Survey crews on road works need a helper for levelling. Today one person walks the staff from point to point beside traffic, holds it plumb, turns its scale to the level and sprays a mark. We want a remote-controlled cart that does this while the surveyor stays at the instrument and sees the point and the road ahead.

The buyers are small survey firms and a contractors' training workshop. They repair with hand tools and ordinary spares.

The staff is a 3 m telescopic one: lower tube 28 × 34 mm with 4 mm corner radii, upper tube 25 × 31 mm. It must rest on the road by its own weight during a reading. Paint comes in 300 ml cans, 57 mm across, with a one-inch valve cup.

The maker is a general machine builder. It has welding, machining and assembly, and suppliers for castings, mouldings, printed parts, sheet work, gears, coatings, electronics and stock sections.

| Need | Target or limit |
|---|---|
| Volume | 10 a year |
| Load carried | staff with all that is fixed to it, 2.5 kg |
| Road slope, any direction | 6° |
| Staff out of plumb | 0.2° at most |
| Scale direction | any |
| Paint dot from the levelled point | 20 mm at most |
| Speed on level road | 0.7 m/s or more |
| Clearance when driving, staff included | 50 mm or more |
| Supply and duty | 24 V, 60 W mean, 6 h |
| Size without staff, in every position | 1,400 × 800 × 900 mm |
| Mass without staff | 60 kg, two people lifting |
| Weather | rain, dust, −10 to 50 °C |
| Safety | stop button to ISO 13850; stops within 1 s of losing radio |
| Parts cost | €9,000 each; tooling €1,000 in all |

## Design

## What the slope and the staff ask for

A staff that leans 6° reads 2,000 × (1 − cos 6°) = 11 mm wrong at 2 m, so the cart must plumb it at every point. The staff must also stand free, so whatever guides it may not carry it during a reading.

- **Climbing:** 62.5 kg, staff included, at 6° with 3 % rolling drag needs 62.5 × 9.81 × (0.105 + 0.03) = 83 N.
- **Lifting:** 2.5 kg is 25 N.
- **Energy:** 60 W × 6 h = 360 Wh.

## Plumbing a staff that nobody holds

| Choice | Option | At the brief's limits | Verdict |
|---|---|---|---|
| Plumbing | Level the whole cart on jacks | 500 mm track × tan 6° = 53 mm under one wheel, lifting up to 60 kg | Loses: several strong jacks |
| | Fixed lower guide, moving upper guide | about 100 mm of travel, moving a few kilograms | Chosen |
| Wheels | Four fixed wheels | One leaves an uneven road, and all scrub in turns | Loses |
| | Two driven, one caster | Always three contacts | Chosen |
| Frame | Welded tube | Needs a fixture, which draws on the €1,000 for tooling | Loses |
| | Slotted profile | Sawn bars, no welding fixture | Chosen |

The staff passes through a round guide 140 mm above the road and a rectangular one 642 mm higher. An X-Y table moves the upper guide 110 mm each way, which corrects atan(110/642) = 9.7°. An inclinometer on the staff's top closes the loop, so play in the guides does not spoil the plumb. It has its own cell and radio, so no cable winds round the staff.

The pneumatic caster is a soft, swivelling support. An electric leg just behind the front posts takes over during a reading. It can push 32 mm past level contact, 653 mm ahead of the drive axle, and so pitches the cart by 2.8°. The worst lean is then 8.8°, or 99 mm of table travel.

## Table, turning and lift

Each slide has a 12 mm ball rail and a Tr10x2 screw. The screw's lead angle is about 4°, so friction above 0.07 holds the table without a brake. Each slide is rated at 100 N. About 6 kg on an 8.8° slope needs 9 N, and the leaning staff adds about as much. The far end of the table beam runs on a second ball rail, without a screw.

The upper guide is an acetal ball with a rectangular hole. It rocks in a hollow rotor, and a dog pin turns it. The ball's 0.4 mm of play takes acetal's growth against aluminium: 56 × 0.000087 × 60 K = 0.3 mm over the brief's range. The rotor runs in a 6814 bearing. A 0.4 N m stepper through 112:28 teeth gives 1.6 N m, against roughly 0.1 N m of guide friction.

A leaning electric cylinder pushes a cage up under a collar clamped to the staff. It is rated at 100 N against 25 N. With the staff square to the cart, the first 86 mm of its 150 mm stroke closes the gap to the collar, which lets the staff sink into a hollow. The rest lifts the staff, by about 64 mm.

## Driving and standing still

| Axis | Needed | Given |
|---|---|---|
| Drive wheel | 83 N × 0.14 m / 2 = 5.8 N m | 11 N m rated, 25 peak |
| Slide | about 20 N | 100 N |
| Staff turn | 0.1 N m | 1 N m rated |
| Lift | 25 N | 100 N |
| Leg | see below | 300 N rated, 500 peak |

Each 150 W motor at 3,000 rpm drives through 25:1 and a 2:1 belt. The wheel makes one turn a second, so the speed is π × 0.28 = 0.88 m/s. Spring brakes close when power fails. To stop on a 6° fall in the half second after the radio time-out, each wheel needs 62.5 × (0.88 / 0.5 + 1.03) × 0.14 / 2 = 12 N m. The brakes' torque isn't specified yet and must be.

At 60 kg, 300 N on the leg lifts a centre of mass up to 300 × 653 / 589 = 333 mm ahead of the axle. Battery, boxes and drive motors all lie behind that line.

The 20 mm axle has a bearing on each side of the wheel, 202 mm apart. A 900 N bump gives 45 N m, or about 70 MPa at the keyed section. The keyway's notch factor of about 2 makes it 140 MPa, under type 303's fatigue limit of about 240 MPa, and stainless needs no plating.

## Marking the point

The can lies beside the staff, and its jet is aimed 44° inward at the road under the lower guide. The staff is lifted first, and then the leg is drawn up. A 40 N solenoid presses the nozzle and a spring releases it. The can's rim sits in a groove of the same housing, so the pressing force stays inside that housing. One camera under the frame watches the same point, and one on the top frame looks out over the drive wheels at the road. The surveyor's handset and screen aren't in the model yet.

## Ten a year: what the main pieces are made of

| Pieces | Material | Process | What it asks of the shape |
|---|---|---|---|
| 48 frame bars, 2 braces | 6063-T6 | sawn, drilled, tapped | one 20 × 20 section |
| Battery tray, most plates, slide covers | 5052-H32, 2 to 8 mm | laser cut, some bent | flat blanks, simple bends |
| Bearing blocks, carriages, leg clamps | 6061-T6 | milled | few set-ups |
| Hubs, rotor | 6061-T6 | turned; rotor hobbed | bores from the ends |
| Axles, caps, pinion | 303 stainless | turned; pinion hobbed | bar sizes |
| Leg plate, follower plate | 304 stainless | laser cut | flat |
| Lower guide, guide ball | acetal | turned; ball also milled | round surfaces, cut from both sides |
| Belt guards, spray hood, can cradle, collar | PA12 | powder sintered | thin walls, no draft |

The tooling limit rules out moulds for the guards and housings, so they are printed. Motors, cylinders, wheels, caster, rails, screws, boxes and corner brackets are bought, and the buyer can replace most of them from stock.

## Power that fails safe

A 24 V, 20 Ah pack holds 480 Wh. A 15 Ah pack would hold exactly the 360 Wh needed, with nothing spare. The stop button, a charging plug or half a second without radio opens one loop. That loop feeds the contactor, the wheel drivers' enable and the brakes. Only a reset button closes it again.

Cables enter the two boxes through membrane grommets. Free loops take up the table's travel. They start at ties on the Y motor and on the table, so no connector is pulled.

## Building and servicing it

1. Bolt up the lower frame. Build each wheel cage on the bench with its motor, then fit cages, wheels and belts.
2. Fit battery, deck and boxes while a driver still reaches the boxes' floor screws from above.
3. Add front posts, outrigger and top frame, then leg, caster, lift and paint can.
4. Add the slides and the rotary table, then lay the harness.
5. Pass the staff down through both guides and clamp its collar.

The belt guards drop on from above with belt and axle in place. In the finished cart the deck bars lie over them, so taking one right off may mean lifting the deck. The can comes out after one toggle band is opened.

## Check against the brief

| Target | Verdict |
|---|---|
| 10 a year | Met: no moulds or dies, only drill jigs |
| 2.5 kg | Met at the lift: 25 N against 100 N; the collar's grip on the staff to be tested |
| Staff rests by its own weight | Met at the collar: the lowered cage stays about 50 mm below it, even with the leg fully out on a 6° slope; guide friction to be tested |
| 6° slope | Met: 99 of 110 mm of table travel with the leg fully out; 5.8 of 11 N m to climb |
| Plumb 0.2° | To be tested; the sensor is good to 0.05° |
| Any scale direction | Met: ±180° |
| Dot within 20 mm | Open, and to be tested on a 6° slope: 17 mm by calculation before play and aim, see below |
| 0.7 m/s | Met by gearing: 0.88 m/s |
| 50 mm clearance | Met: 65 mm under the lower camera, about 64 mm under the lifted staff when square to the cart. Kept plumb on a 6° slope it has 54 mm, which the tyres' squash may use up, so it must be driven square |
| 24 V, 60 W, 6 h | To be tested at −10 °C; 480 Wh for 360 Wh when warm; the cart's mean draw must still be added up against 60 W |
| Size | Met: 1,237 mm with the caster swung forward, 724 wide, about 825 high with the leg fully out |
| 60 kg | Met by calculation: the parts add up to about 51 kg, to be weighed |
| Weather | To be tested |
| Stop functions | To be tested; radio time-out set to 0.5 s; ISO 13850's yellow background to the stop button must be added |
| Cost | Not costed: parts and drill jigs must be priced against €9,000 and €1,000; profile, bought drives and printed housings serve it |

**The dot.** The jet is fixed to the cart, but the staff stands plumb. At 6° its foot is 140 × tan 6° = 15 mm from the aimed point. With the leg fully out, the road lies 20 mm lower under the guide and the jet would run 19 mm past. In a plain fork, the nozzle's 0.3 mm of play could turn the jet by 1.7°, or about 10 mm on the road. The errors would add up to about 17 + 19 + 10 = 46 mm. So the controller draws the leg up before it sprays, and a 5 N ball plunger in the fork presses the nozzle against the far side.

As the leg lets the front down by 2.8°, the braked wheels roll the cart 140 × 0.049 = 7 mm forward. The controller then drives this off together with the foot's offset along the cart, at most 7 + 17 = 24 mm. It works both out from the table's position and the inclinometer. Across the cart, 160 × tan 6° = 17 mm is left, and the last 3 mm must cover the staff's play in the lower guide, about 1 mm, and the jet's aim, at 5 mm a degree. That is too little: before release the guide must come nearer the road or the jet be steered across the cart, and dots must be measured on a 6° slope. They will also show whether 5 N is enough to turn the nozzle square.

**The valve.** The solenoid's 40 N faces an assumed 30 N valve and about 2 × 0.2 × 5 = 2 N of friction in the fork, which is a thin margin on a cold or dirty can. Cans at −10 °C must be tried, with the ball plunger in place. If the 40 N is for a coil at 20 °C, one at 50 °C gives about 32 N, which leaves nothing: a stronger solenoid is then needed.

design.py (build123d, millimetres) builds the pieces and their assembly, and ends with product, the parts list, where each made piece names the folder of its shop programs. Its other words: bodies: what moves as one, the first standing still; joins: how the copies of a body hold; joints: a tree, each at 0 in the pose drawn; loops: pins that close a linkage; couples: gears, screws, belts and cables; followers: pushed along until they touch; rolls: how it runs on the floor; cables: drawn only; order: each copy with the way it comes from, and how far; show: about six seconds of the product at work; along: threaded on before the wire is fixed; bends: pressed aside as the other moves; yearly: how many are made in a year; spec: the ratings, loads, sizes and flows of such a product; drives: what moves each axis; tools: tool points with their payload. Part 1 of 4:

FILE: design.py
"""Levelling-staff and marking robot: a tricycle of slotted profile that carries, plumbs, turns and sets down a staff.

x runs from the drive wheels to the caster, and the origin lies on the road under the staff's lower guide.
"""
import math
from collections import defaultdict
from contextlib import contextmanager

from build123d import *


# ---------------------------------------------------------------- fasteners
# A screw without a lock nut goes in with medium threadlocker, but none touches plastic: the screws of the polycarbonate boxes have a dry nylon patch.
PITCH = {3: 0.5, 4: 0.7, 5: 0.8, 6: 1.0, 8: 1.25}
CLEAR = {3: 3.4, 4: 4.5, 5: 5.5, 6: 6.6, 8: 9.0}
CAP_HEAD = {3: (5.5, 2.5), 4: (7, 3), 5: (8.5, 4), 6: (10, 5), 8: (13, 6)}  # ISO 4762: head, key
SUNK_HEAD = 2.24  # ISO 10642, times the thread
SHEET, PLATE, THIN, BEND_R = 3, 5, 2, 4

# ---------------------------------------------------------------- frame: 20 x 20 profile with 6 mm slots
BAR, HALF = 20, 10
SLOT = [(10, 3), (8, 3), (8, 5.5), (6.6, 5.5), (4, 2.9)]  # one flank: from the centre, across
SINK_DEPTH, BAR_EDGE, BAR_CORE, BAR_SINK, BAR_TAP = 7, 0.6, 4.2, 9, 15
X_REAR, X_MID, X_GUARD, X_FRONT, X_NOSE = -375, -150, -35, 280, 560  # centre lines
X_TOP_END, X_INNER_POST = -400, -95
X_UNDER, X_UNDER_REAR, X_CROSS = -180, -300, (-210, -110)
Y_SPINE, Y_UPPER_POST, Y_INNER, Y_SLIDE, Y_TOP, Y_GUARD = 55, 115, 135, 205, 245, 350
Z_UNDER, Z_LOW, Z_GUARD, Z_CROSS, Z_NOSE, Z_DECK, Z_TOP = 90, 110, 255, 275, 310, 355, 620
BRACE_RUN, BRACE_SEAT = 221, 5  # 45 degrees, face to face on its centre line; metal under its screws' heads
GUSSET, GUSSET_HOLE = 35, 20
CLEAT, CLEAT_HOLE = 24, 17
STAY_X, STAY_WIDTH, STAY_FOOT, STAY_HOLES = (-256, -228), 120, 32, 80
SHIELD_Y, SHIELD_WIDTH, SHIELD_Z, SHIELD_LIP, SHIELD_HOLES = 242, 104, 145, 62, 70

# ---------------------------------------------------------------- wheel drives
WHEEL_D, WHEEL_WIDTH, WHEEL_Y, RIM_D, LUGS, VALVE_D = 280, 90, 250, 170, 22, 7
AXLE_D, AXLE_FROM, AXLE_TO, AXLE_TAP = 20, 90.5, 346.5, 18
PLUMMER_HEIGHT, PLUMMER_HOLES, PLUMMER_LENGTH, PLUMMER_THROAT, PLUMMER_BODY = 20, 60, 74, 28, 41
AXLE_X, AXLE_Z = X_REAR - HALF - PLUMMER_HEIGHT, WHEEL_D / 2
AXLE_BEARING, PLUMMER_SEAT = (20, 32, 7), 32.03  # 6804-2RS, held by retaining compound
KEY, KEY_DEPTH, KEY_HEIGHT, KEY_LENGTH, KEYS_Y = 6, 3.5, 2.8, 28, (108, 242)  # DIN 6885
HUB_FROM, HUB_LENGTH, HUB_BOSS, HUB_FLANGE, HUB_FACE, HUB_THICK, HUB_BOLTS = 215, 55, 40, 90, 37, 12, 68
SLEEVE_D, SLEEVE_LENGTH, END_CAP, RIM_DISC = 23.5, 70, 4, 4
BELT_PITCH, WHEEL_TEETH, MOTOR_TEETH, BELT_WIDTH, PULLEY_FROM, PULLEY_WIDTH = 5, 60, 30, 20, 90, 24  # HTD 5M
MOTOR_X, MOTOR_Z, MOTOR_D, MOTOR_LENGTH = -165, 195, 86, 145
PULLEY_HUB, PULLEY_LENGTH = 40, 33
MOTOR_KEY, MOTOR_KEY_DEPTH, MOTOR_KEY_LENGTH = 5, 3, 20  # DIN 6885
MOTOR_SHAFT, MOTOR_PILOT, MOTOR_BOLTS, MOTOR_ADJUST = 15, 40, 50, 4
MOTOR_PLATE_WIDTH, MOTOR_PLATE_HOLES = 116, 96
GUARD_R, GUARD_Y, GUARD_FRONT_Y, GUARD_HANGER, GUARD_HOLES = (54, 33), (85, 122), 113.5, (-340, -250), (-325, -265)
GUARD_BULGE, GUARD_GAP, TRAY_HOLES = 11, 0.5, (94, 113)

# ---------------------------------------------------------------- caster
CASTER_X, CASTER_TRAIL, CASTER_D, CASTER_WIDTH, CASTER_RIM = 512, 50, 260, 85, 130
CASTER_PLATE, CASTER_HOLES, CASTER_RACE, CASTER_FORK = (100, 85, 4), (80, 60), 15, 48
ADAPTER_LENGTH, ADAPTER_THICK, ADAPTER_HOLES = 116, 8, 90

# ---------------------------------------------------------------- screw slides; u runs toward the motor's end
TRAVEL, SLIDE_X = 110, -101  # each way from home; the Y slide's centre line at home
CHANNEL_WIDTH, CHANNEL_HEIGHT, CHANNEL_WALL = 45, 30, 3
DRAIN_D, DRAIN_IN, DRAIN_V, BRUSH_BACK, BRUSH_PILE = 5, 30, 14.5, 0.8, 1.2
X_HEAD, X_LENGTH, Y_HEAD, Y_LENGTH = 238, 595, 213, 440
MOUNT_IN = 52  # a channel's fixing screws from its ends
RAIL_LENGTH, RAIL_WIDTH, RAIL_HEIGHT, RAIL_PITCH, RAIL_SEAT = 300, 12, 8, 25, 3.5  # MGN12
RAIL_HOLES = [(k - 5.5) * RAIL_PITCH for k in range(RAIL_LENGTH // RAIL_PITCH)]
RAIL_SCREWS, RAIL_STOPS, STOP_HEIGHT = RAIL_HOLES[1:6:2] + RAIL_HOLES[6:11:2], RAIL_HOLES[::11], 6
RUNNER_LENGTH, RUNNER_WIDTH, RUNNER_TOP, RUNNER_HOLES, RUNNER_TAP = 45.4, 27, 13, 20, 3.5  # MGN12H
SCREW_W, SCREW_D, SCREW_LEAD, SCREW_BEARING = 27, 10, 2, (6, 19, 6)  # Tr10x2, root 7.5, in 626 bearings
SCREW_FLOAT, SCREW_END = 1, 33  # the tail's bearing slides so far each way; the M5 end clamps the head's
NUT_D, NUT_FLANGE, NUT_HOLES = 14, 4, 22
BLOCK_LENGTH, BLOCK_TOP, BLOCK_HOLES, BLOCK_END_W, BLOCK_SIDE_W, BLOCK_THROAT = 20, 39, 29, 19, 10, 14
CARRIAGE_LENGTH, CARRIAGE_BODY, CARRIAGE_WIDTH, CARRIAGE_TOP, WING_W, WING_HOLES, WING_GAP = 50, 34, 65, 48, (33, 38), 56, 47
STEPPER, STEPPER_HOLES, STEPPER_PILOT, STEPPER_SHAFT, STEPPER_REACH, STEPPER_TAP = 42, 31, 22, 5, 24, 4.5  # NEMA 17
SLIDE_MOTOR_LENGTH, SLIDE_MOTOR_V, SLIDE_MOTOR_CAP, GLAND = 115, -55.5, 16, (12, 16)
SLIDE_PITCH, SLIDE_TEETH, SLIDE_BELT_U, SLIDE_ADJUST = 3, 20, (14.5, 23.5), 2  # HTD 3M
SLIDE_PULLEY_U, SLIDE_SET_SCREW_U = (6, 25), 9.5
HEAD_V, HEAD_W, BELT_COVER = (-79, 22.5), (3, 51), 57
COVER_SCREWS = [(SLIDE_MOTOR_V / 2, w) for w in (9, 45)]
SWITCH, SWITCH_HOLES, SWITCH_W = (22, 8, 8), 12, 26
MAGNET, MAGNET_POCKET, FLAG_U, FLAG_V = (6, 3), 6.1, 19, 27.5
SWITCH_U = TRAVEL + FLAG_U + 2  # a magnet lies over its switch before the runner meets its stop
BEAM_Y = (-243, 234)
FOLLOWER_LENGTH, FOLLOWER_HOLES, FOLLOWER_PLATE, FOLLOWER_POSTS = 350, 326, (34, 52), 38
Z_SLIDE_X = Z_TOP + HALF
Z_BEAM = Z_SLIDE_X + CARRIAGE_TOP + HALF
Z_SLIDE_Y = Z_BEAM + HALF
Z_TABLE = Z_SLIDE_Y + CARRIAGE_TOP

# ---------------------------------------------------------------- rotary table; heights from its underside
TABLE_THICK, TABLE_X, TABLE_Y, TABLE_TONGUE, TABLE_CORNER = 12, (-62, 70), (-98, 76), (-136, 50), 8
TABLE_POSTS = [(x, y) for x in (-52, 60) for y in (-88, 66)]
TABLE_BEARING, TABLE_THROAT = (70, 90, 10), 84  # 6814
RETAINER_D, RETAINER_BORE, RETAINER_HOLES = 110, 85, 100
MODULE, ROTOR_TEETH, PINION_TEETH, BACKLASH, GEAR_Z = 1, 112, 28, 0.1, (18, 28)
PINION_ANGLE, PINION_HUB, PINION_FROM, TURN_MOTOR_LENGTH = 255, 16, 12.5, 48
TABLE_DRAIN = (56, 6)  # it empties the well round the motor's shaft on both sides of the motor
GEAR_CENTRES = MODULE * (ROTOR_TEETH + PINION_TEETH) / 2
PINION_AT = (GEAR_CENTRES * math.cos(math.radians(PINION_ANGLE)), GEAR_CENTRES * math.sin(math.radians(PINION_ANGLE)))
ROTOR_FROM, ROTOR_BORE, ROTOR_SHOULDER, ROTOR_HUB, ROTOR_TOP, ROTOR_SCREWS = -6, 63, 75, 80, 40, 69
CLIP_GROOVE, CLIP_THICK, CLIP_WALL = 67, 2.5, 5  # a spiral ring without lugs, in a DIN 471 groove
SPIGOT_D, SPIGOT_HEIGHT, SPIGOT_PLAY = 62, 2, 0.05  # it centres the cap
INDEX_MAGNET, INDEX_AT = (0, 49), (0, 51)  # the magnet lies under its switch at the turn's zero
BALL_D, BALL_HEIGHT, BALL_Z, BALL_PLAY, BALL_SEAT = 56, 20, 36, 0.4, 7  # the play takes the acetal's growth over 80 K
DOG_D, DOG_LENGTH, DOG_GROOVE = 5, 16, (6, 21)  # pressed in flush; the groove's width, which leaves the scale 1 degree each way, and its floor
DOG_HOLE, BALL_TILT = DOG_D - 0.03, 15
ROTOR_CAP, TOP_PLATE_Z = 6, 31

# ---------------------------------------------------------------- staff, lower guide and lift
STAFF, STAFF_CORNER, STAFF_WALL, STAFF_PLAY = (28, 34), 4, 1.2, 0.6
STAFF_SHOE, STAFF_JOINT, STAFF_TOP, STAFF_TICK = 90, 1100, 2030, 10
STAFF_UPPER, STAFF_LEAD_IN = (25, 31), 2.5
STAFF_LEAN = 6  # against the cart, which works on a sloping road
Z_GUIDE, Z_BALL = 140, Z_TABLE + BALL_Z
TABLE_SHIFT = (Z_BALL - Z_GUIDE) * math.tan(math.radians(STAFF_LEAN))
FOOT_BELOW_GUIDE = Z_BALL - math.hypot(TABLE_SHIFT, Z_BALL - Z_GUIDE)
GUIDE_BORE, GUIDE_BAND, GUIDE_FLARE, GUIDE_BOSS, GUIDE_FLANGE, GUIDE_SCREWS, GUIDE_THICK, GUIDE_HEIGHT = 42.4, 1, 20, 56, 76, 66, 7, 23  # the staff's diagonal at full lean is 42.2
GUIDE_PLATE_X, GUIDE_PLATE_HOLES = (-50, 135), (-38, 122)
Z_GUIDE_PLATE = Z_LOW + HALF + PLATE
RING_D, RING_BORE, RING_HEIGHT, RING_FLATS, RING_HOLES, RINGS_Z = 58, 42, 20, 55.2, 8, (308, 394, 432)
CHEEK_WIDTH, ARM_X, ARM_Z, ARM_R = 18, 50, 410, 12
COLLAR_Z, COLLAR_HEIGHT, COLLAR_WALL, COLLAR_SCREW, COLLAR_EAR, COLLAR_GAP, COLLAR_POCKET = 523, 22, 10, 40, 9, 2, 3
LIFT_X, LIFT_STROKE, LIFT_TUBE, LIFT_ROD = 85, 150, 36, 20
STAFF_RISE = LIFT_STROKE - (COLLAR_Z - RINGS_Z[-1] - RING_HEIGHT / 2)
EYE_D, EYE_WIDTH, PIN_D, WAVE_GAP = 20, 16, 6, 0.6
SWIVEL_BALL, SWIVEL_STUD, SWIVEL_STOP, SWIVEL_BODY, SWIVEL_FOOT, SWIVEL_HOLES = 20, 8, 22, 32, 5, 60  # the lift's friction ball joint
CYLINDER_MOTOR, CYLINDER_OFFSET, LIFT_GEARS = 38, 42, (18, 40)
INSERT_D, INSERT_LENGTH = 6, 7
TOP_CASE, TOP_SOCKET, TOP_ROOM, TOP_WALL, TOP_LID_SCREWS = (44, 46), 30, 40, 3, 35
TOP_FLOOR, TOP_PLAY, TOP_WINDOW, KNOB, KNOB_SCREW = 6, 0.5, (18, 26), (20, 8), 10
TRANSMITTER, TRANSMITTER_HOLES = (26, 38, 33), 16

# ---------------------------------------------------------------- leg
TILT_BRACKET, TILT_HOLES, TILT_PIVOT = 46, (16, 36), 22
LEG_X, LEG_TUBE, LEG_ROD, LEG_TUBE_Z, LEG_GEARS_Z = X_FRONT - HALF - TILT_PIVOT, 38, 22, 135, (542, 574)
LEG_UP, LEG_DOWN, FOOT_D, FOOT_HEIGHT = 118, 32, 28, 15
LEG_PLATE_Z, LEG_PLATE_HOLES, LEG_CLAMPS_Z = (105, 263), (180, 245), (150, 215)
CLAMP_WIDTH, CLAMP_THICK, CLAMP_SCREWS, CLAMP_BACK, CLAMP_GAP = 64, 15, 50, 27, 0.5

# ---------------------------------------------------------------- sprayer; along the can from the nozzle's tip
CAN_D, CAN_SHOULDER, CAN_LENGTH, CAN_SLOPE = 57, 45, 185, 9
CAN_RIM, CAN_NECK, RIM_U, CAN_PLAY = 32, 28, (20, 24), 0.3  # the one-inch valve cup
NOZZLE_D, NOZZLE_FLATS, NOZZLE_LENGTH, ORIFICE_U, VALVE_STROKE = 14, 9, 17, 12, 2.5
NOZZLE_AT, CAN_OFF = (10, 156), 24
SPRAY_PLATE, SPRAY_PLATE_HOLES = [(-105, 140), (-20, 121), (2, 121), (10, 196), (-105, 205)], (152, 190)
SOLENOID, SOLENOID_U, SOLENOID_HOLES, PLUNGER_D, PLUNGER_GAP = 40, (-51, -6), (-41, -16), 8, 1.5
HOOD_U, HOOD_HEIGHT, HOOD_WALL, HOOD_SCREWS, LEAD_AT = (-60, -1), 48, 3, [(-50, 29), (-12, 29), (-12, -29)], (-22, 12)
YOKE_D, YOKE_SIDES, FORK_END, JET_WINDOW = 42, 8, 7, 16
FORK_SPRING, FORK_SPRING_U, FORK_SPRING_MOUTH = (4, 5, 3), 3, 5  # a ball plunger: body, length, ball; a flat punch in the wider mouth sets its depth
CRADLE_U, CRADLE_LENGTH, CRADLE_WALL, CRADLE_LIP, CRADLE_WEB, CRADLE_HOLES = 115, 60, 4, 15, 5, (78, 168)
BAND_WIDTH, BAND_THICK = 12, 0.6

# ---------------------------------------------------------------- supply and electrics
BATTERY, BATTERY_X, HOOP_WIDTH, HOOP_FOOT, HOOP_HOLES, TRAY_LIP = (180, 150, 165), -260, 20, 26, 212, 25
BATTERY_PAD, PAD_SQUEEZED, PAD_PRESS = (160, 20), 5, 0.3  # strips of 8 mm foam under the pack, as the hoops squeeze them
BOX, BOX_WALL, BOX_POST, BOX_X, BOX_Y, LID_HEIGHT = (268, 180, 160), 3, 24, -339, 240, 26
BOX_RIM, BOX_RIB, LIMITER_D, LIMITER_HEAD = 10, (2, 7, 12), 12, (22, 2)  # a rib's width, height and pitch
GROMMET_X, GROMMETS_Z, GROMMET_HOLE, GROMMET_D, GROMMET_BORE = 10, (73, 119), 32, 40, 26
CHASSIS, CHASSIS_HOLES, CHASSIS_Z = (240, 126), (224, 110), 12
AERIALS_Y, AERIAL_Z, AERIAL_LENGTH = (-58, 22), 128, 138
PANEL, PANEL_D = {"Stop button": (-35, 122), "Reset button": (35, 122), "Isolator": (-35, 78), "Charge socket": (35, 78)}, 22
BOARD, BOARD_X, BOARD_HOLES, BOARD_POST = (160, 100, 1.6), 25, (150, 90), 10
PLUGS = {  # on the controller board
    "x motor": (-58, 42), "y motor": (-38, 42), "turn motor": (-18, 42), "lift": (18, 42), "leg": (38, 42), "drive supply": (58, 42), "spray": (70, 10),
    "radio": (-60, -42), "x limits": (-45, -42), "y limits": (-30, -42), "index": (-15, -42), "tilt": (12, -42), "wheel bus": (25, -42), "coil": (38, -42), "logic supply": (58, -42),
}
MODULES = {  # size, and places on the chassis plate
    "Radio": ((40, 36, 18), [(-88, 42)]),
    "Tilt receiver": ((40, 36, 14), [(-88, 0)]),
    "Video link": ((40, 36, 22), [(-88, -42)]),
    "Wheel driver": ((80, 54, 36), [(54, -31), (54, 31)]),
    "Contactor": ((50, 40, 60), [(-32, -42)]),
    "Fuse block": ((90, 84, 24), [(-58, 21)]),
    "Converter": ((30, 40, 22), [(-92, -42)]),
}
FUSE_WAYS, FUSE_PITCH, FUSE_ROWS = ("charge", "logic", "video", "board", "right wheel", "left wheel"), 14, {"in": 30, "out": 0, "minus": -28}
CONTACTS = {"in": (-12, 8), "out": (12, 8), "coil minus": (-18, -12), "coil plus": (-6, -12), "hold out": (6, -12), "hold in": (18, -12)}
MODULE_EAR, TERMINAL_HEIGHT = 5, 6
TIES_Y, TIE_WIDTH, TIE_THICK, MOTOR_CABLE = (-75, 57), 4.8, 1.2, 8
MOTOR_TIE_Y, MOTOR_TIE_LEADS = -195, [(-2.5, 3), (3, 2.5), (1, 6), (-7, 1.5), (7, 1.5)]  # each lead's middle, across the face and over it
TABLE_TIE_LEADS = [(-7.5, 2.5), (6, 1.5)]
MOTOR_TIE_CROWN, TABLE_TIE_CROWN = (-3, 2, 7.5), (-8.5, -6.5, 5)  # where the strap lies on its leads: from, to, height
CLIP_BORE, CLIP_WIDTH, CLIP_HOLE = 16, 12, 16
CAMERA, LENS_D, LENS_LENGTH = 32, 22, 14

CUT = Mode.SUBTRACT
UP, DOWN, FORE, AFT, LEFT, RIGHT = (Vector(v) for v in ((0, 0, 1), (0, 0, -1), (1, 0, 0), (-1, 0, 0), (0, 1, 0), (0, -1, 0)))
SIDES = (-1, 1)


# ================================================================ features
def prism(points, plane, height, mode=Mode.ADD, corner=0):
    """An outline on a plane, extruded along the plane's normal."""
    with BuildSketch(plane, mode=Mode.PRIVATE) as outline:
        Polygon(*points, align=None)
        if corner:
            fillet(outline.vertices(), corner)
    extrude(outline.sketch, amount=height, dir=plane.z_dir, mode=mode)


def block(x, y, z, mode=Mode.ADD, corner=0):
    """A block between pairs of limits, with round upright corners."""
    prism([(x[0], y[0]), (x[1], y[0]), (x[1], y[1]), (x[0], y[1])], Plane.XY.offset(z[0]), z[1] - z[0], mode, corner)


def rod(d, start, along, length, mode=Mode.ADD):
    with BuildSketch(Plane(start, z_dir=along), mode=Mode.PRIVATE) as disc:
        Circle(d / 2)
    extrude(disc.sketch, amount=length, dir=along, mode=mode)


def turned(profile, plane=Plane.XY, mode=Mode.ADD, corner=0):
    """An outline of (radius, height) turned about the plane's normal."""
    with BuildSketch(Plane(plane.origin, plane.x_dir, -plane.y_dir), mode=Mode.PRIVATE) as outline:
        Polygon(*profile, align=None)
        if corner:
            fillet(outline.vertices(), corner)
    revolve(outline.sketch, Axis(plane.origin, plane.z_dir), mode=mode)


def holes(d, points, along=UP, depth=60):
    for point in points:
        rod(d, point, along, depth, CUT)


def tapped(d, points, along, depth):
    """Blind threads; the tap drill goes three pitches further and ends in its point."""
    core, end = (d - PITCH[d]) / 2, depth + 3 * PITCH[d]
    for point in points:
        turned([(0, 0), (d / 2, 0), (d / 2, depth), (core, depth), (core, end), (0, end + 0.6 * core)], Plane(point, z_dir=along), CUT)


def folded(line, thick, width, inside=BEND_R):
    """A strip bent along a centre line of (x, z)."""
    with BuildSketch(Plane.XZ, mode=Mode.PRIVATE) as section:
        with BuildLine():
            FilletPolyline(*line, radius=inside + thick / 2)
        trace(line_width=thick)
    extrude(section.sketch, amount=width / 2, dir=LEFT, both=True)


def span(size, middle=0):
    return middle - size / 2, middle + size / 2


def grid(x, y, z=0):
    return [(i * x / 2, j * y / 2, z) for i in SIDES for j in SIDES]


def polar(radius, angle):
    return radius * math.cos(math.radians(angle)), radius * math.sin(math.radians(angle))


def circle_of(d, count, z=0, start=45):
    return [(*polar(d / 2, start + 360 * k / count), z) for k in range(count)]


def bush(bore, d, length, edge=0.5, lead_in=None):
    """The outline of a ring with its four edges broken."""
    a, b, lead = bore / 2, d / 2, lead_in or edge
    return [(a + lead, 0), (b - edge, 0), (b, edge), (b, length - edge), (b - edge, length), (a + lead, length), (a, length - lead), (a, lead)]


def gear_outline(teeth):
    """Involute teeth of 20 degrees, the first on +x."""
    pitch, pressure = MODULE * teeth / 2, math.radians(20)
    base = pitch * math.cos(pressure)
    involute = lambda r: math.tan(a := math.acos(min(base / r, 1))) - a
    half = lambda r: math.degrees((math.pi * MODULE / 2 - BACKLASH) / (2 * pitch) + involute(pitch) - involute(r))
    flank = [pitch + MODULE * k for k in (-1.25, -0.5, 0.2, 1)]
    tooth = [(r, -half(r)) for r in flank] + [(r, half(r)) for r in flank[::-1]]
    return [polar(r, a + 360 * k / teeth) for k in range(teeth) for r, a in tooth]


def pulley_radius(pitch, teeth):
    """To the tips of an HTD pulley's teeth."""
    return pitch * teeth / (2 * math.pi) - {3: 0.38, 5: 0.57}[pitch]


def pulley_outline(pitch, teeth):
    tip, step = pulley_radius(pitch, teeth), 360 / teeth
    tooth = [(tip, -0.2), (tip, 0.2), (tip - 0.42 * pitch, 0.36), (tip - 0.42 * pitch, 0.64)]
    return [polar(r, (k + f) * step) for k in range(teeth) for r, f in tooth]


def belt(first, second, centres, thick, width):
    """A closed belt round two radii, the first at the origin and the second on +x."""
    for more, mode in ((thick, Mode.ADD), (0, CUT)):
        a, b = first + more, second + more
        turn = math.degrees(math.acos((a - b) / centres))
        p, q = Vector(*polar(a, turn)), Vector(centres, 0) + Vector(*polar(b, turn))
        with BuildSketch(mode=Mode.PRIVATE) as loop:
            with BuildLine():
                Line(p, q)
                ThreePointArc(q, (centres + b, 0), (q.X, -q.Y))
                Line((q.X, -q.Y), (p.X, -p.Y))
                ThreePointArc((p.X, -p.Y), (-a, 0), p)
            make_face()
        extrude(loop.sketch, amount=width, dir=UP, mode=mode)


# ================================================================ frame
def bar_outline():
    side, outline = [(r, -u) for r, u in SLOT] + SLOT[::-1] + [(HALF, HALF - BAR_EDGE), (HALF - BAR_EDGE, HALF)], []
    for _ in range(4):
        outline += side
        side = [(-b, a) for a, b in side]
    return outline


def both(*places):
    return [s * place for place in places for s in SIDES]


# Each bar lies along its own x: the limits of x, the ends that are tapped M5, and the counterbores by the face that they enter.
BARS = {
    "Under bar": (span(2 * Y_GUARD + BAR), "", {"-Z": both(Y_SPINE, Y_INNER, Y_GUARD)}),
    "Rear under bar": (span(2 * Y_INNER + BAR), "", {"-Z": both(Y_SPINE, Y_INNER)}),
    "Spine rail": ((X_REAR - HALF, X_FRONT + HALF), "", {"-Z": [X_FRONT]}),
    "Lower guard rail": ((X_REAR - HALF, X_GUARD + HALF), "-", {"+Z": [X_GUARD]}),
    "Upper guard rail": ((X_REAR + HALF, X_GUARD + HALF), "-", {"+Z": [X_GUARD]}),
    "Guard bar": ((Y_INNER + HALF, Y_GUARD - HALF), "-+", {}),
    "Guard post": ((Z_LOW + HALF, Z_GUARD - HALF), "", {}),
    "Rear post": ((Z_LOW + HALF, Z_DECK - HALF), "+", {"+Z": [Z_GUARD]}),
    "Cross bar": ((Y_INNER - HALF, Y_GUARD + HALF), "", {"+Z": [Y_INNER, Y_GUARD]}),
    "Deck rear bar": (span(2 * Y_GUARD + BAR), "", {"+Z": both(Y_INNER, Y_GUARD), "-Z": both(Y_UPPER_POST), "+Y": both(Y_TOP)}),
    "Deck rail": ((X_REAR + HALF, X_MID + HALF), "-", {"-Z": [X_MID]}),
    "Deck front bar": (span(2 * Y_TOP - BAR), "", {}),
    "Upper post": ((Z_DECK + HALF, Z_TOP - HALF), "-+", {}),
    "Front post": ((Z_LOW + HALF, Z_TOP - HALF), "-+", {"+Z": [Z_NOSE]}),
    "Outrigger rail": ((X_FRONT + HALF, X_NOSE + HALF), "-", {"+Z": [X_NOSE]}),
    "Outrigger bar": (span(2 * Y_SPINE - BAR), "-+", {}),
    "Top rail": ((X_TOP_END, X_FRONT + HALF), "", {"+Z": [X_REAR, X_FRONT]}),
    "Top front bar": (span(2 * Y_TOP - BAR), "-+", {"+Z": both(Y_SPINE), "-Y": both(Y_SLIDE)}),
    "Top rear bar": (span(2 * Y_TOP - BAR), "-+", {"+Z": both(Y_UPPER_POST), "+Y": both(Y_SLIDE)}),
    "Slide bearer": ((X_REAR + HALF, X_FRONT - HALF), "-+", {}),
    "Table beam": (BEAM_Y, "", {"+Z": [*span(WING_HOLES, -Y_SLIDE), *span(FOLLOWER_POSTS, Y_SLIDE)]}),
}
FACES = {"+Z": UP, "-Z": DOWN, "+Y": LEFT, "-Y": RIGHT}


def profile(start, end):
    prism(bar_outline(), Plane.YZ.offset(start), end - start)
    rod(BAR_CORE, (start, 0, 0), FORE, end - start, CUT)


def bar(name):
    (start, end), taps, sinks = BARS[name]
    with BuildPart() as part:
        profile(start, end)
        for tap in taps:
            holes(5, [(end if tap == "+" else start, 0, 0)], AFT if tap == "+" else FORE, BAR_TAP)
        for face, places in sinks.items():
            mouths = [FACES[face] * HALF + FORE * x for x in places]
            holes(CLEAR[5], mouths, -FACES[face], BAR)
            holes(BAR_SINK, mouths, -FACES[face], SINK_DEPTH)
    return part.part


def make_under_bar():
    return bar("Under bar")


def make_rear_under_bar():
    return bar("Rear under bar")


def make_spine_rail():
    return bar("Spine rail")


def make_lower_guard_rail():
    return bar("Lower guard rail")


def make_upper_guard_rail():
    return bar("Upper guard rail")


def make_guard_bar():
    return bar("Guard bar")


def make_guard_post():
    return bar("Guard post")


def make_rear_post():
    return bar("Rear post")


def make_cross_bar():
    return bar("Cross bar")


def make_deck_rear_bar():
    return bar("Deck rear bar")


def make_deck_rail():
    return bar("Deck rail")


def make_deck_front_bar():
    return bar("Deck front bar")


def make_upper_post():
    return bar("Upper post")


def make_front_post():
    return bar("Front post")


def make_outrigger_rail():
    return bar("Outrigger rail")


def make_outrigger_bar():
    return bar("Outrigger bar")


def make_top_rail():
    return bar("Top rail")


def make_top_front_bar():
    return bar("Top front bar")


def make_top_rear_bar():
    return bar("Top rear bar")


def make_slide_bearer():
    return bar("Slide bearer")


def make_table_beam():
    return bar("Table beam")


BRACE_LENGTH = BRACE_RUN * math.sqrt(2)


def brace_seats():
    """Where each screw's head bears in the brace, and the normal of the mitre under it."""
    normals = [Vector(s, 0, -1).normalized() for s in SIDES]
    return [(FORE * s * (BRACE_LENGTH / 2 - BRACE_SEAT * math.sqrt(2)), n) for s, n in zip(SIDES, normals)]


def make_brace():
    with BuildPart() as part:
        profile(*span(BRACE_LENGTH + 2 * BAR))
        for seat, normal in brace_seats():
            split(bisect_by=Plane(seat + normal * BRACE_SEAT, z_dir=normal), keep=Keep.BOTTOM)
            holes(CLEAR[5], [seat], normal, BAR)
            holes(BAR_SINK, [seat], -normal, 2 * BAR)
    return part.part


def make_gusset():
    with BuildPart() as part:
        prism([(0, 0), (GUSSET, 0), (GUSSET, PLATE), (PLATE, GUSSET), (0, GUSSET)], Plane.XZ.offset(-HALF), BAR)
        block((PLATE, GUSSET), span(BAR - 5), (PLATE, GUSSET), CUT)
        holes(CLEAR[5], [(GUSSET_HOLE, 0, 0)], UP, PLATE)
        holes(CLEAR[5], [(0, 0, GUSSET_HOLE)], FORE, PLATE)
    return part.part


def make_cleat():
    with BuildPart() as part:
        prism([(0, 0), (CLEAT, 0), (CLEAT, SHEET), (SHEET, BAR), (0, BAR)], Plane.XZ.offset(-HALF), BAR)
        block((SHEET, CLEAT), span(BAR - 5), (SHEET, BAR), CUT)
        holes(CLEAR[5], [(CLEAT_HOLE, 0, 0)], UP, SHEET)
        holes(CLEAR[5], [(0, 0, HALF)], FORE, SHEET)
    return part.part


NUT_UNDER = (1, 5.3)  # below the profile's face


def nut_outline():
    top, bottom = NUT_UNDER
    flank = [(2.85, -top), (2.85, -2), (5.3, -2), (5.3, -3.3), (3.3, -bottom)]
    return flank + [(-y, z) for y, z in flank[::-1]]


def make_slot_nut_m5():
    """z = 0 is the profile's face; a sprung ball on the slot's floor keeps it where it is put."""
    with BuildPart() as part:
        prism(nut_outline(), Plane.YZ.offset(-8), 13)
        holes(5, [(0, 0, 0)], DOWN)
        turned([(0, 0), (0.6, 0), (1.5, 0.7), (0, 0.7)], Plane((-5.5, 0, SLOT[-1][0] - HALF)))
    return part.part


def make_nut_strip():
    """It lies in the slot under a slide and takes all of the rail's screws"""
    with BuildPart() as part:
        prism(nut_outline(), Plane.YZ.offset(-RAIL_LENGTH / 2), RAIL_LENGTH)
        holes(3, [(u, 0, 0) for u in RAIL_SCREWS + RAIL_STOPS], DOWN)
    return part.part


def make_end_cap():
    with BuildPart() as part:
        block(span(BAR), span(BAR), (0, 2), corner=1)
        rod(BAR_CORE + 0.05, (0, 0, 0), DOWN, 6)
    return part.part


STAY_LINE = [(STAY_X[0] - STAY_FOOT, Z_DECK - HALF - SHEET / 2), (STAY_X[0], Z_DECK - HALF - SHEET / 2),
             (STAY_X[1], Z_CROSS + HALF + SHEET / 2), (STAY_X[1] + STAY_FOOT, Z_CROSS + HALF + SHEET / 2)]
STAY_HEAD_X = STAY_X[0] - STAY_FOOT + 12


def make_deck_stay():
    with BuildPart() as part:
        folded(STAY_LINE, SHEET, STAY_WIDTH)
        holes(CLEAR[5], [(X_CROSS[0], y, Z_CROSS) for y in span(STAY_HOLES)], UP, BAR)
        holes(CLEAR[5], [(STAY_HEAD_X, 0, Z_DECK)], DOWN, BAR)
    return part.part


# ================================================================ wheel drives; z of the round pieces runs outward along the axle
SHIELD_X = X_CROSS[0] - HALF - SHEET / 2
SHIELD_LINE = [(SHIELD_X, Z_CROSS + HALF - 1), (SHIELD_X, SHIELD_Z), (SHIELD_X + SHIELD_LIP, SHIELD_Z)]


def make_motor_shield():
    with BuildPart() as part:
        folded(SHIELD_LINE, SHEET, SHIELD_WIDTH)
        holes(CLEAR[5], [(X_CROSS[0], y, Z_CROSS) for y in span(SHIELD_HOLES)], AFT, BAR)
    return part.part


def make_motor_plate():
    """About the motor's axis; the slots tension the belt."""
    with BuildPart() as part:
        block(span(MOTOR_PLATE_WIDTH), (Z_LOW - HALF - MOTOR_Z, Z_GUARD + HALF - MOTOR_Z), (0, PLATE), corner=5)
        with BuildSketch():
            SlotCenterToCenter(MOTOR_ADJUST, MOTOR_PILOT + 0.4)
            with GridLocations(MOTOR_BOLTS, MOTOR_BOLTS, 2, 2):
                SlotCenterToCenter(MOTOR_ADJUST, CLEAR[6])
        extrude(amount=PLATE, mode=CUT)
        holes(CLEAR[5], [(x, z - MOTOR_Z, 0) for x in span(MOTOR_PLATE_HOLES) for z in (Z_LOW, Z_GUARD)])
    return part.part


def make_gearmotor():
    """Gearhead, motor and brake; z = 0 is the flange."""
    r = MOTOR_D / 2
    with BuildPart() as part:
        turned([(0, -3), (MOTOR_PILOT / 2, -3), (MOTOR_PILOT / 2, 0), (r, 0), (r, 52), (r - 2, 54), (r - 2, MOTOR_LENGTH - 16), (0, MOTOR_LENGTH - 16)])
        rod(MOTOR_SHAFT + 0.2, (0, 0, -3), UP, 33, CUT)
        holes(6, grid(MOTOR_BOLTS, MOTOR_BOLTS), UP, 14)
    return part.part


def make_gearmotor_cap():
    r, start = MOTOR_D / 2, MOTOR_LENGTH - 16
    with BuildPart() as part:
        turned([(0, start), (r, start), (r, start + 9), (r - 3, start + 11), (14, start + 11), (12, MOTOR_LENGTH + 2), (0, MOTOR_LENGTH + 2)])
        with BuildSketch(Plane.XY.offset(start + 11)):
            with PolarLocations(25, 14):
                Rectangle(28, 3)
        extrude(amount=5)
    return part.part


MOTOR_REACH = Y_INNER - HALF - PULLEY_FROM
MOTOR_KEY_TOP = MOTOR_SHAFT / 2 - MOTOR_KEY_DEPTH + MOTOR_KEY


def make_gearmotor_shaft():
    with BuildPart() as part:
        rod(MOTOR_SHAFT, (0, 0, -MOTOR_REACH), UP, MOTOR_REACH + 30)
        with BuildSketch(Plane.YZ.offset(MOTOR_SHAFT / 2 - MOTOR_KEY_DEPTH)):
            with Locations((0, PULLEY_WIDTH / 2 - MOTOR_REACH)):
                SlotOverall(MOTOR_KEY_LENGTH, MOTOR_KEY, rotation=90)
        extrude(amount=MOTOR_KEY, mode=CUT)
    return part.part


def make_motor_pulley():
    tip = pulley_radius(BELT_PITCH, MOTOR_TEETH)
    with BuildPart() as part:
        prism(pulley_outline(BELT_PITCH, MOTOR_TEETH), Plane.XY, PULLEY_WIDTH)
        for z in (0, PULLEY_WIDTH - 1.5):
            rod(2 * tip + 7, (0, 0, z), UP, 1.5)
        holes(MOTOR_SHAFT, [(0, 0, 0)])
        block((0, MOTOR_KEY_TOP + 0.3), span(MOTOR_KEY), (0, PULLEY_WIDTH), CUT)
        holes(4, [(0, 0, PULLEY_WIDTH / 2)], FORE)
    return part.part


def keyway(length):
    block((0, AXLE_D / 2 + KEY_HEIGHT), span(KEY), (0, length), CUT)


def make_wheel_pulley():
    with BuildPart() as part:
        prism(pulley_outline(BELT_PITCH, WHEEL_TEETH), Plane.XY, PULLEY_WIDTH)
        rod(PULLEY_HUB, (0, 0, 0), UP, PULLEY_LENGTH)
        holes(AXLE_D, [(0, 0, 0)])
        keyway(PULLEY_LENGTH)
    return part.part


PULLEY_SLEEVE = Y_INNER + HALF - AXLE_BEARING[2] - PULLEY_FROM - PULLEY_LENGTH


def make_pulley_sleeve():
    return spacer(AXLE_D + 0.2, SLEEVE_D, PULLEY_SLEEVE)


def guard_outline(inset, drop):
    """Round both pulleys, in the cart's x and z."""
    (rear, front), cut = (r - inset for r in GUARD_R), math.tan(math.pi / 8)
    low = AXLE_Z - GUARD_R[0] - drop
    return [(AXLE_X - rear, low), (AXLE_X - rear, AXLE_Z + cut * rear), (AXLE_X - cut * rear, AXLE_Z + rear), (MOTOR_X - cut * front, MOTOR_Z + front),
            (MOTOR_X + cut * front, MOTOR_Z + front), (MOTOR_X + front, MOTOR_Z + cut * front), (MOTOR_X + front, MOTOR_Z - GUARD_R[1] - drop), (AXLE_X + BAR, low)]


GUARD_FLOOR, GUARD_STEP = AXLE_Z - GUARD_R[0], MOTOR_X - MOTOR_PLATE_WIDTH / 2 - THIN


def belt_guard(side):
    """A hood that drops over the belt and hangs on the guard rail; the motor plate closes its front part"""
    (near, far), rail, cap = GUARD_Y, Z_GUARD + HALF, SLEEVE_D + 4
    with BuildPart() as part:
        prism(guard_outline(0, 0), Plane.XZ.offset(-far), far - near, corner=6)
        block(span(cap + 2 * THIN, AXLE_X), (near - GUARD_BULGE, near), (GUARD_FLOOR, AXLE_Z + cap / 2 + THIN))
        block(GUARD_HANGER, (far - THIN, Y_INNER - HALF), (MOTOR_Z, rail))
        block(GUARD_HANGER, (far - THIN, Y_INNER + HALF), (rail, rail + PLATE), corner=2)
        prism(guard_outline(THIN, BAR), Plane.XZ.offset(THIN - far), far - near - 2 * THIN, CUT, 4)
        block((GUARD_STEP, 0), (GUARD_FRONT_Y, far), (GUARD_FLOOR, rail), CUT)
        for d, y in ((cap, (near - GUARD_BULGE + THIN, near + THIN)), (PULLEY_HUB + 4, (far - THIN, far))):
            rod(d, (AXLE_X, y[0], AXLE_Z), LEFT, y[1] - y[0], CUT)
            block(span(d, AXLE_X), y, (GUARD_FLOOR, AXLE_Z), CUT)
        holes(CLEAR[5], [(x, Y_INNER, rail) for x in GUARD_HOLES])
        if side < 0:
            mirror(about=Plane.XZ, mode=Mode.REPLACE)
    return part.part


def make_left_belt_guard():
    return belt_guard(1)


def make_right_belt_guard():
    return belt_guard(-1)


def belt_tray(side):
    """The hood's floor, on the rear under bar; its tongue closes the hood's slot under the axle"""
    (near, far), face = GUARD_Y, X_UNDER_REAR + HALF
    with BuildPart() as part:
        prism(guard_outline(0, GUARD_GAP + PLATE), Plane.XZ.offset(-far), far - near)
        block((face, face + PLATE), GUARD_Y, (Z_UNDER - HALF, AXLE_Z))
        prism(guard_outline(-1, GUARD_GAP), Plane.XZ.offset(-far), far - near, CUT)
        block((GUARD_STEP, 0), (GUARD_FRONT_Y, far), (0, MOTOR_Z), CUT)
        block(span(PULLEY_HUB + 4 - 2 * GUARD_GAP, AXLE_X), (far - THIN, far), (GUARD_FLOOR - THIN, AXLE_Z - PULLEY_HUB / 2 - 2))
        holes(CLEAR[5], [(face, y, Z_UNDER) for y in TRAY_HOLES], FORE, PLATE)
        if side < 0:
            mirror(about=Plane.XZ, mode=Mode.REPLACE)
    return part.part


def make_left_belt_tray():
    return belt_tray(1)


def make_right_belt_tray():
    return belt_tray(-1)


def make_wheel_belt():
    with BuildPart() as part:
        belt(pulley_radius(BELT_PITCH, WHEEL_TEETH), pulley_radius(BELT_PITCH, MOTOR_TEETH), math.hypot(MOTOR_X - AXLE_X, MOTOR_Z - AXLE_Z), 1.8, BELT_WIDTH)
    return part.part


def plummer_outline():
    """The shaft lies at the origin, the foot toward -y."""
    foot, r = -PLUMMER_HEIGHT, PLUMMER_BODY / 2
    half = [(PLUMMER_LENGTH / 2, foot), (PLUMMER_LENGTH / 2, foot + PLATE), (r, foot + PLATE), (r, r / 2), (r / 2, r)]
    return half + [(-x, y) for x, y in half[::-1]]


def make_plummer_block():
    d, width = PLUMMER_SEAT, AXLE_BEARING[2]
    with BuildPart() as part:
        prism(plummer_outline(), Plane.XY, BAR)
        fillet([e for e in part.edges().filter_by(Axis.Z) if e.center().Y > -PLUMMER_HEIGHT + 1 and abs(e.center().X) < PLUMMER_HOLES / 2], 4.5)
        turned([(0, 0), (PLUMMER_THROAT / 2, 0), (PLUMMER_THROAT / 2, BAR - width), (d / 2, BAR - width), (d / 2, BAR - 0.5), (d / 2 + 0.5, BAR), (0, BAR)], mode=CUT)
        holes(CLEAR[5], [(x, -PLUMMER_HEIGHT, HALF) for x in span(PLUMMER_HOLES)], LEFT, PLATE)
    return part.part


def make_axle():
    length, r = AXLE_TO - AXLE_FROM, AXLE_D / 2
    with BuildPart() as part:
        turned([(0, 0), (r - 0.5, 0), (r, 0.5), (r, length - 0.5), (r - 0.5, length), (0, length)])
        tapped(8, [(0, 0, 0)], UP, AXLE_TAP)
        tapped(8, [(0, 0, length)], DOWN, AXLE_TAP)
        with BuildSketch(Plane.YZ.offset(r - KEY_DEPTH)):
            with Locations(*[(0, y - AXLE_FROM) for y in KEYS_Y]):
                SlotOverall(KEY_LENGTH, KEY, rotation=90)
        extrude(amount=KEY, mode=CUT)
    return part.part


def parallel_key(size, length):
    with BuildPart() as part:
        with BuildSketch(Plane.YZ):
            SlotOverall(length, size, rotation=90)
        extrude(amount=size)
    return part.part


def make_key():
    return parallel_key(KEY, KEY_LENGTH)


def make_motor_key():
    return parallel_key(MOTOR_KEY, MOTOR_KEY_LENGTH)


def hub_profile():
    boss, flange, back = HUB_BOSS / 2, HUB_FLANGE / 2, HUB_FACE - HUB_THICK
    return [(boss - 0.5, 0), (boss, 0.5), (boss, back), (flange - 0.5, back), (flange, back + 0.5), (flange, HUB_FACE - 0.5),
            (flange - 0.5, HUB_FACE), (boss, HUB_FACE), (boss, HUB_LENGTH - 1), (boss - 1, HUB_LENGTH)]


def make_wheel_hub():
    r = AXLE_D / 2
    with BuildPart() as part:
        turned(hub_profile() + [(r + 0.5, HUB_LENGTH), (r, HUB_LENGTH - 0.5), (r, 0.5), (r + 0.5, 0)])
        keyway(HUB_LENGTH)
        holes(8, circle_of(HUB_BOLTS, 4))
    return part.part


def make_axle_sleeve():
    return spacer(AXLE_D + 0.2, SLEEVE_D, SLEEVE_LENGTH)


def make_axle_cap():
    with BuildPart() as part:
        turned(bush(CLEAR[8], SLEEVE_D, END_CAP, 0.3))
    return part.part


RIM_BEAD = RIM_D / 2 - 9


def make_drive_tyre():
    """A block tread: a middle row, and two rows that wrap the shoulders."""
    r, half, bead = WHEEL_D / 2, WHEEL_WIDTH / 2, RIM_BEAD
    side = [(bead, half - 10), (bead + 14, half - 3), (r - 30, half - 2), (r - 12, half - 10), (r - 7, half - 28)]
    shoulder = [(r - 26, half - 6), (r - 24, half), (r - 8, half - 4), (r - 1, half - 16), (r - 0.5, half - 29), (r - 12, half - 29)]
    with BuildPart() as part:
        turned(side + [(a, -b) for a, b in side[::-1]], corner=5)
        with BuildPart(mode=Mode.PRIVATE) as pitch:
            for s in SIDES:
                prism([(a, s * b) for a, b in shoulder], Plane.XZ.offset(-10), 20)
        with BuildPart(mode=Mode.PRIVATE) as middle:
            with BuildSketch(Plane.XY.offset(-11)):
                Circle(r)
                with Locations((r, 0)):
                    Rectangle(24, 22, mode=Mode.INTERSECT)
            extrude(amount=22)
        with PolarLocations(0, LUGS):
            add(middle.part)
        with PolarLocations(0, LUGS, start_angle=180 / LUGS):
            add(pitch.part)
    return part.part


def valve(foot, length):
    """A tyre's valve stem with its cap."""
    r = VALVE_D / 2
    turned([(0, 0), (r, 0), (r, length - 9), (r + 1, length - 9), (r + 1, length - 1), (r, length), (0, length)], Plane(foot))


def make_drive_rim():
    bead, half, face = RIM_BEAD, WHEEL_WIDTH / 2 - 3, HUB_FROM + HUB_FACE - WHEEL_Y
    flange = [(bead, half - 7), (RIM_D / 2, half - 2.5), (RIM_D / 2, half + 2), (RIM_D / 2 - 3, half + 4), (bead - 4, half + 4)]  # one against each of the tyre's walls
    with BuildPart() as part:
        turned([(HUB_BOSS / 2 + 0.1, face), (bead - 4, face), *[(a, -b) for a, b in flange[::-1]], *flange,
                (bead - 8, face + 12), (bead - 22, face + RIM_DISC), (HUB_BOSS / 2 + 0.1, face + RIM_DISC)])
        holes(CLEAR[8], circle_of(HUB_BOLTS, 4, face))
        valve((*polar(bead - 14, 40), face + RIM_DISC + 2), 28)
    return part.part


# ================================================================ caster; z = 0 is the road, under the swivel
CASTER_TOP = Z_NOSE - HALF - ADAPTER_THICK


def make_caster_adapter():
    with BuildPart() as part:
        block(span(ADAPTER_LENGTH), span(2 * Y_SPINE + BAR), (0, ADAPTER_THICK), corner=5)
        holes(CLEAR[5], grid(ADAPTER_HOLES, 2 * Y_SPINE))
        head, shank = 8 * SUNK_HEAD / 2, CLEAR[8] / 2
        for point in grid(*CASTER_HOLES, ADAPTER_THICK):
            turned([(0, 0), (head, 0), (shank, shank - head), (shank, -ADAPTER_THICK), (0, -ADAPTER_THICK)], Plane(point), CUT)
    return part.part


def make_caster_plate():
    under = CASTER_TOP - CASTER_PLATE[2]
    race = under - CASTER_RACE
    with BuildPart() as part:
        block(span(CASTER_PLATE[0]), span(CASTER_PLATE[1]), (under, CASTER_TOP), corner=8)
        turned([(0, under), (34, under), (34, race + 3), (31, race), (10, race), (10, race - 6), (0, race - 6)])
        holes(CLEAR[8], grid(*CASTER_HOLES, under))
    return part.part


def make_caster_fork():
    top, axle = CASTER_TOP - CASTER_PLATE[2] - CASTER_RACE - 0.1, CASTER_D / 2
    outer = [(30, top), (CASTER_FORK + 4, top - 40), (CASTER_FORK + 4, axle - 20)]
    inner = [(27, top - 6), (CASTER_FORK, top - 41), (CASTER_FORK, axle - 20)]
    flip = lambda points: [(-y, z) for y, z in points]
    with BuildPart() as part:
        with BuildSketch(Plane.XZ):
            Polygon((34, top), (-36, top), (-36, top - 40), (-CASTER_TRAIL - 19, axle), (-CASTER_TRAIL + 19, axle - 4), (20, top - 40), align=None)
            with Locations((-CASTER_TRAIL, axle)):
                Circle(19.5)
        extrude(amount=CASTER_FORK + 4, both=True)
        prism(outer + inner[::-1] + flip(inner) + flip(outer)[::-1], Plane.YZ.offset(-100), 200, Mode.INTERSECT)
        holes(20.2, [(0, 0, top)], DOWN, 10)
        holes(16, [(-CASTER_TRAIL, -100, axle)], LEFT, 200)
    return part.part


def make_caster_axle():
    with BuildPart() as part:
        rod(16, (0, 0, -CASTER_FORK - 17), UP, 2 * CASTER_FORK + 34)
        for z in (-CASTER_FORK - 14, CASTER_FORK + 4):
            prism([polar(13.8, 60 * k) for k in range(6)], Plane.XY.offset(z), 10)
    return part.part


def make_caster_rim():
    r, hub = CASTER_RIM / 2, CASTER_FORK - 0.2
    side = [(8.1, hub), (12, hub), (12, hub - 8), (19, hub - 8), (21, 14), (r - 22, 6), (r - 15, 12), (r - 12, 30), (r - 4, 37), (r, 37), (r, 34), (r - 8, 30)]
    with BuildPart() as part:
        turned(side + [(a, -b) for a, b in side[::-1]])
        valve((r - 26, 0, 0), 30)
    return part.part


def make_caster_tyre():
    r, half, bead = CASTER_D / 2, CASTER_WIDTH / 2, CASTER_RIM / 2
    with BuildPart() as part:
        with BuildSketch(Plane.XZ):
            with BuildLine():
                Polyline((bead, 34), (bead - 8, 30), (bead - 8, -30), (bead, -34))
                for s in SIDES:
                    ThreePointArc((bead, s * 34), (r - 36, s * half), (r - 6, s * 26))
                ThreePointArc((r - 6, -26), (r, 0), (r - 6, 26))
            make_face()
            with Locations(*[(r, z) for z in (-19, -7, 7, 19)]):
                Rectangle(11, 3, mode=CUT)
        revolve(axis=Axis.Z)
        with BuildPart(mode=Mode.PRIVATE) as sipes:
            for s in SIDES:
                prism([(r - 5, s * 10), (r + 2, s * 10), (r + 2, s * half), (r - 20, s * half), (r - 9, s * 24)], Plane.XZ.offset(-2), 4)
        with PolarLocations(0, 36, start_angle=5):
            add(sipes.part, mode=CUT)
    return part.part

# ================================================================ screw slides; x is u, y is v and z is w
def slide_channel(length, home):
    """home: the middle of the stroke, from the motor's end."""
    half = CHANNEL_WIDTH / 2
    with BuildPart() as part:
        block((-length, 0), span(CHANNEL_WIDTH), (0, CHANNEL_HEIGHT))
        block((-length, 0), span(CHANNEL_WIDTH - 2 * CHANNEL_WALL), (CHANNEL_WALL, CHANNEL_HEIGHT), CUT)
        holes(CLEAR[3], [(u - home, 0, 0) for u in RAIL_SCREWS + RAIL_STOPS])
        holes(CLEAR[5], [(u, 0, 0) for u in (-MOUNT_IN, MOUNT_IN - length)])
        holes(DRAIN_D, grid_at(-length / 2, length - 2 * DRAIN_IN, 2 * DRAIN_V))
        holes(CLEAR[4], [(u, -half, BLOCK_SIDE_W) for u in (-BLOCK_LENGTH / 2, BLOCK_LENGTH / 2 - length)], LEFT)
        holes(3, [(u, half, SWITCH_W) for s in SIDES for u in span(SWITCH_HOLES, s * SWITCH_U - home)], RIGHT, CHANNEL_WALL)
    return part.part


def make_x_channel():
    return slide_channel(X_LENGTH, X_HEAD - SLIDE_X)


def make_y_channel():
    return slide_channel(Y_LENGTH, Y_HEAD)


def slide_cover(length):
    with BuildPart() as part:
        block((-length, 0), span(CHANNEL_WIDTH), (0, THIN), corner=1)
        holes(CLEAR[3], grid_at(-length / 2, length - BLOCK_LENGTH, BLOCK_HOLES))
    return part.part


def grid_at(x, along, across, z=0):
    return [(x + a, b, c) for a, b, c in grid(along, across, z)]


def make_x_cover():
    return slide_cover(X_LENGTH)


def make_y_cover():
    return slide_cover(Y_LENGTH)


def brush_strip(length, carriage):
    """It closes the gap between a wall and the cover; the carriage's wing lays the pile down as it passes."""
    with BuildPart() as part:
        block((-length, 0), span(CHANNEL_WALL), (CHANNEL_HEIGHT, CHANNEL_HEIGHT + BRUSH_BACK))
        block((-length, 0), span(BRUSH_PILE), (CHANNEL_HEIGHT, BLOCK_TOP))
        block(span(CARRIAGE_LENGTH + 1, carriage), span(CHANNEL_WALL), (WING_W[0] - 0.2, BLOCK_TOP), CUT)
    return part.part


def make_x_brush_strip():
    return brush_strip(X_LENGTH, SLIDE_X + TABLE_SHIFT - X_HEAD)


def make_y_brush_strip():
    return brush_strip(Y_LENGTH, -Y_HEAD)


def make_guide_rail():
    with BuildPart() as part:
        block(span(RAIL_LENGTH), span(RAIL_WIDTH), (0, RAIL_HEIGHT))
        holes(3.5, [(u, 0, 0) for u in RAIL_HOLES])
        holes(6.1, [(u, 0, RAIL_SEAT) for u in RAIL_HOLES])
    return part.part


def make_runner():
    with BuildPart() as part:
        block(span(RUNNER_LENGTH), span(RUNNER_WIDTH), (3, RUNNER_TOP))
        block(span(RUNNER_LENGTH), span(RAIL_WIDTH + 0.1), (0, RAIL_HEIGHT + 0.05), CUT)
        holes(3, grid(RUNNER_HOLES, RUNNER_HOLES, RUNNER_TOP), DOWN, RUNNER_TAP)
    return part.part


def make_rail_stop():
    return spacer(3.2, 6, STOP_HEIGHT)


CARRIAGE_FOOT = CHANNEL_WALL + RUNNER_TOP
FLAGS = [(s * FLAG_U, FLAG_V, WING_W[0]) for s in SIDES]  # the limit switches' magnets


def carriage_outline():
    half = [(CARRIAGE_BODY / 2, CARRIAGE_FOOT), (CARRIAGE_BODY / 2, WING_W[0]), (CARRIAGE_WIDTH / 2, WING_W[0]),
            (CARRIAGE_WIDTH / 2, CARRIAGE_TOP), (WING_GAP / 2, CARRIAGE_TOP), (WING_GAP / 2, WING_W[1])]
    return half + [(-v, w) for v, w in half[::-1]]


def make_carriage():
    """Its wings reach out under the slide's cover."""
    end = CARRIAGE_LENGTH / 2
    with BuildPart() as part:
        prism(carriage_outline(), Plane.YZ.offset(-end), CARRIAGE_LENGTH)
        holes(NUT_D + 0.1, [(end, 0, SCREW_W)], AFT)
        tapped(3, [(end, v, SCREW_W) for v in span(NUT_HOLES)], AFT, 7)
        holes(CLEAR[3], grid(RUNNER_HOLES, RUNNER_HOLES))
        holes(6, grid(RUNNER_HOLES, RUNNER_HOLES, WING_W[0]))
        holes(5, [(0, v, 0) for v in span(WING_HOLES)])
        holes(MAGNET_POCKET, FLAGS, UP, MAGNET[1])
    return part.part


def lead_screw(length):
    (journal, _, width), tail = SCREW_BEARING, SCREW_FLOAT - length
    with BuildPart() as part:
        rod(5, (0, 0, 0), FORE, SCREW_END)
        rod(journal, (0, 0, 0), FORE, SLIDE_PULLEY_U[1] - 1)
        rod(journal + 0.007, (tail, 0, 0), FORE, -tail)  # bearing seats, ground m5
        rod(SCREW_D, (tail + width, 0, 0), FORE, -tail - 2 * width)
        block(span(6, SLIDE_SET_SCREW_U), span(journal), (journal / 2 - 0.5, journal), CUT)
    return part.part


def make_x_lead_screw():
    return lead_screw(X_LENGTH)


def make_y_lead_screw():
    return lead_screw(Y_LENGTH)


def lead_nut():
    with BuildPart() as part:
        rod(NUT_D, (0, 0, 0), AFT, 20)
        with BuildSketch(Plane.YZ):
            SlotOverall(NUT_HOLES + 9, 18)
        extrude(amount=NUT_FLANGE)
        holes(SCREW_D + 0.1, [(NUT_FLANGE, 0, 0)], AFT)
        holes(CLEAR[3], [(0, v, 0) for v in span(NUT_HOLES)], FORE)
    return part.part


def make_x_lead_nut():
    return lead_nut()


def make_y_lead_nut():
    return lead_nut()


BLOCK_WIDTH = CHANNEL_WIDTH - 2 * CHANNEL_WALL - 0.2


HEAD_SEAT, TAIL_SEAT = SCREW_BEARING[2], SCREW_BEARING[2] + 2 * SCREW_FLOAT


def end_block(seat):
    """x = 0 is the face that lies flush with the channel's end; seat."""
    d, middle = SCREW_BEARING[1], -BLOCK_LENGTH / 2
    with BuildPart() as part:
        block((-BLOCK_LENGTH, 0), span(BLOCK_WIDTH), (CHANNEL_WALL, BLOCK_TOP))
        turned([(0, 0), (d / 2 + 0.4, 0), (d / 2, 0.4), (d / 2, seat), (BLOCK_THROAT / 2, seat), (BLOCK_THROAT / 2, BLOCK_LENGTH), (0, BLOCK_LENGTH)],
               Plane((0, 0, SCREW_W), z_dir=AFT), CUT)
        tapped(4, [(0, v, BLOCK_END_W) for v in span(BLOCK_HOLES)], AFT, 11)
        tapped(3, [(middle, v, BLOCK_TOP) for v in span(BLOCK_HOLES)], DOWN, 7)
        for s in SIDES:
            tapped(4, [(middle, s * BLOCK_WIDTH / 2, BLOCK_SIDE_W)], RIGHT * s, 9)
    return part.part


def make_screw_block():
    return end_block(HEAD_SEAT)


def make_tail_block():
    return end_block(TAIL_SEAT)


def make_screw_spacer():
    return spacer(SCREW_BEARING[0] + 0.1, 9, SLIDE_PULLEY_U[0])
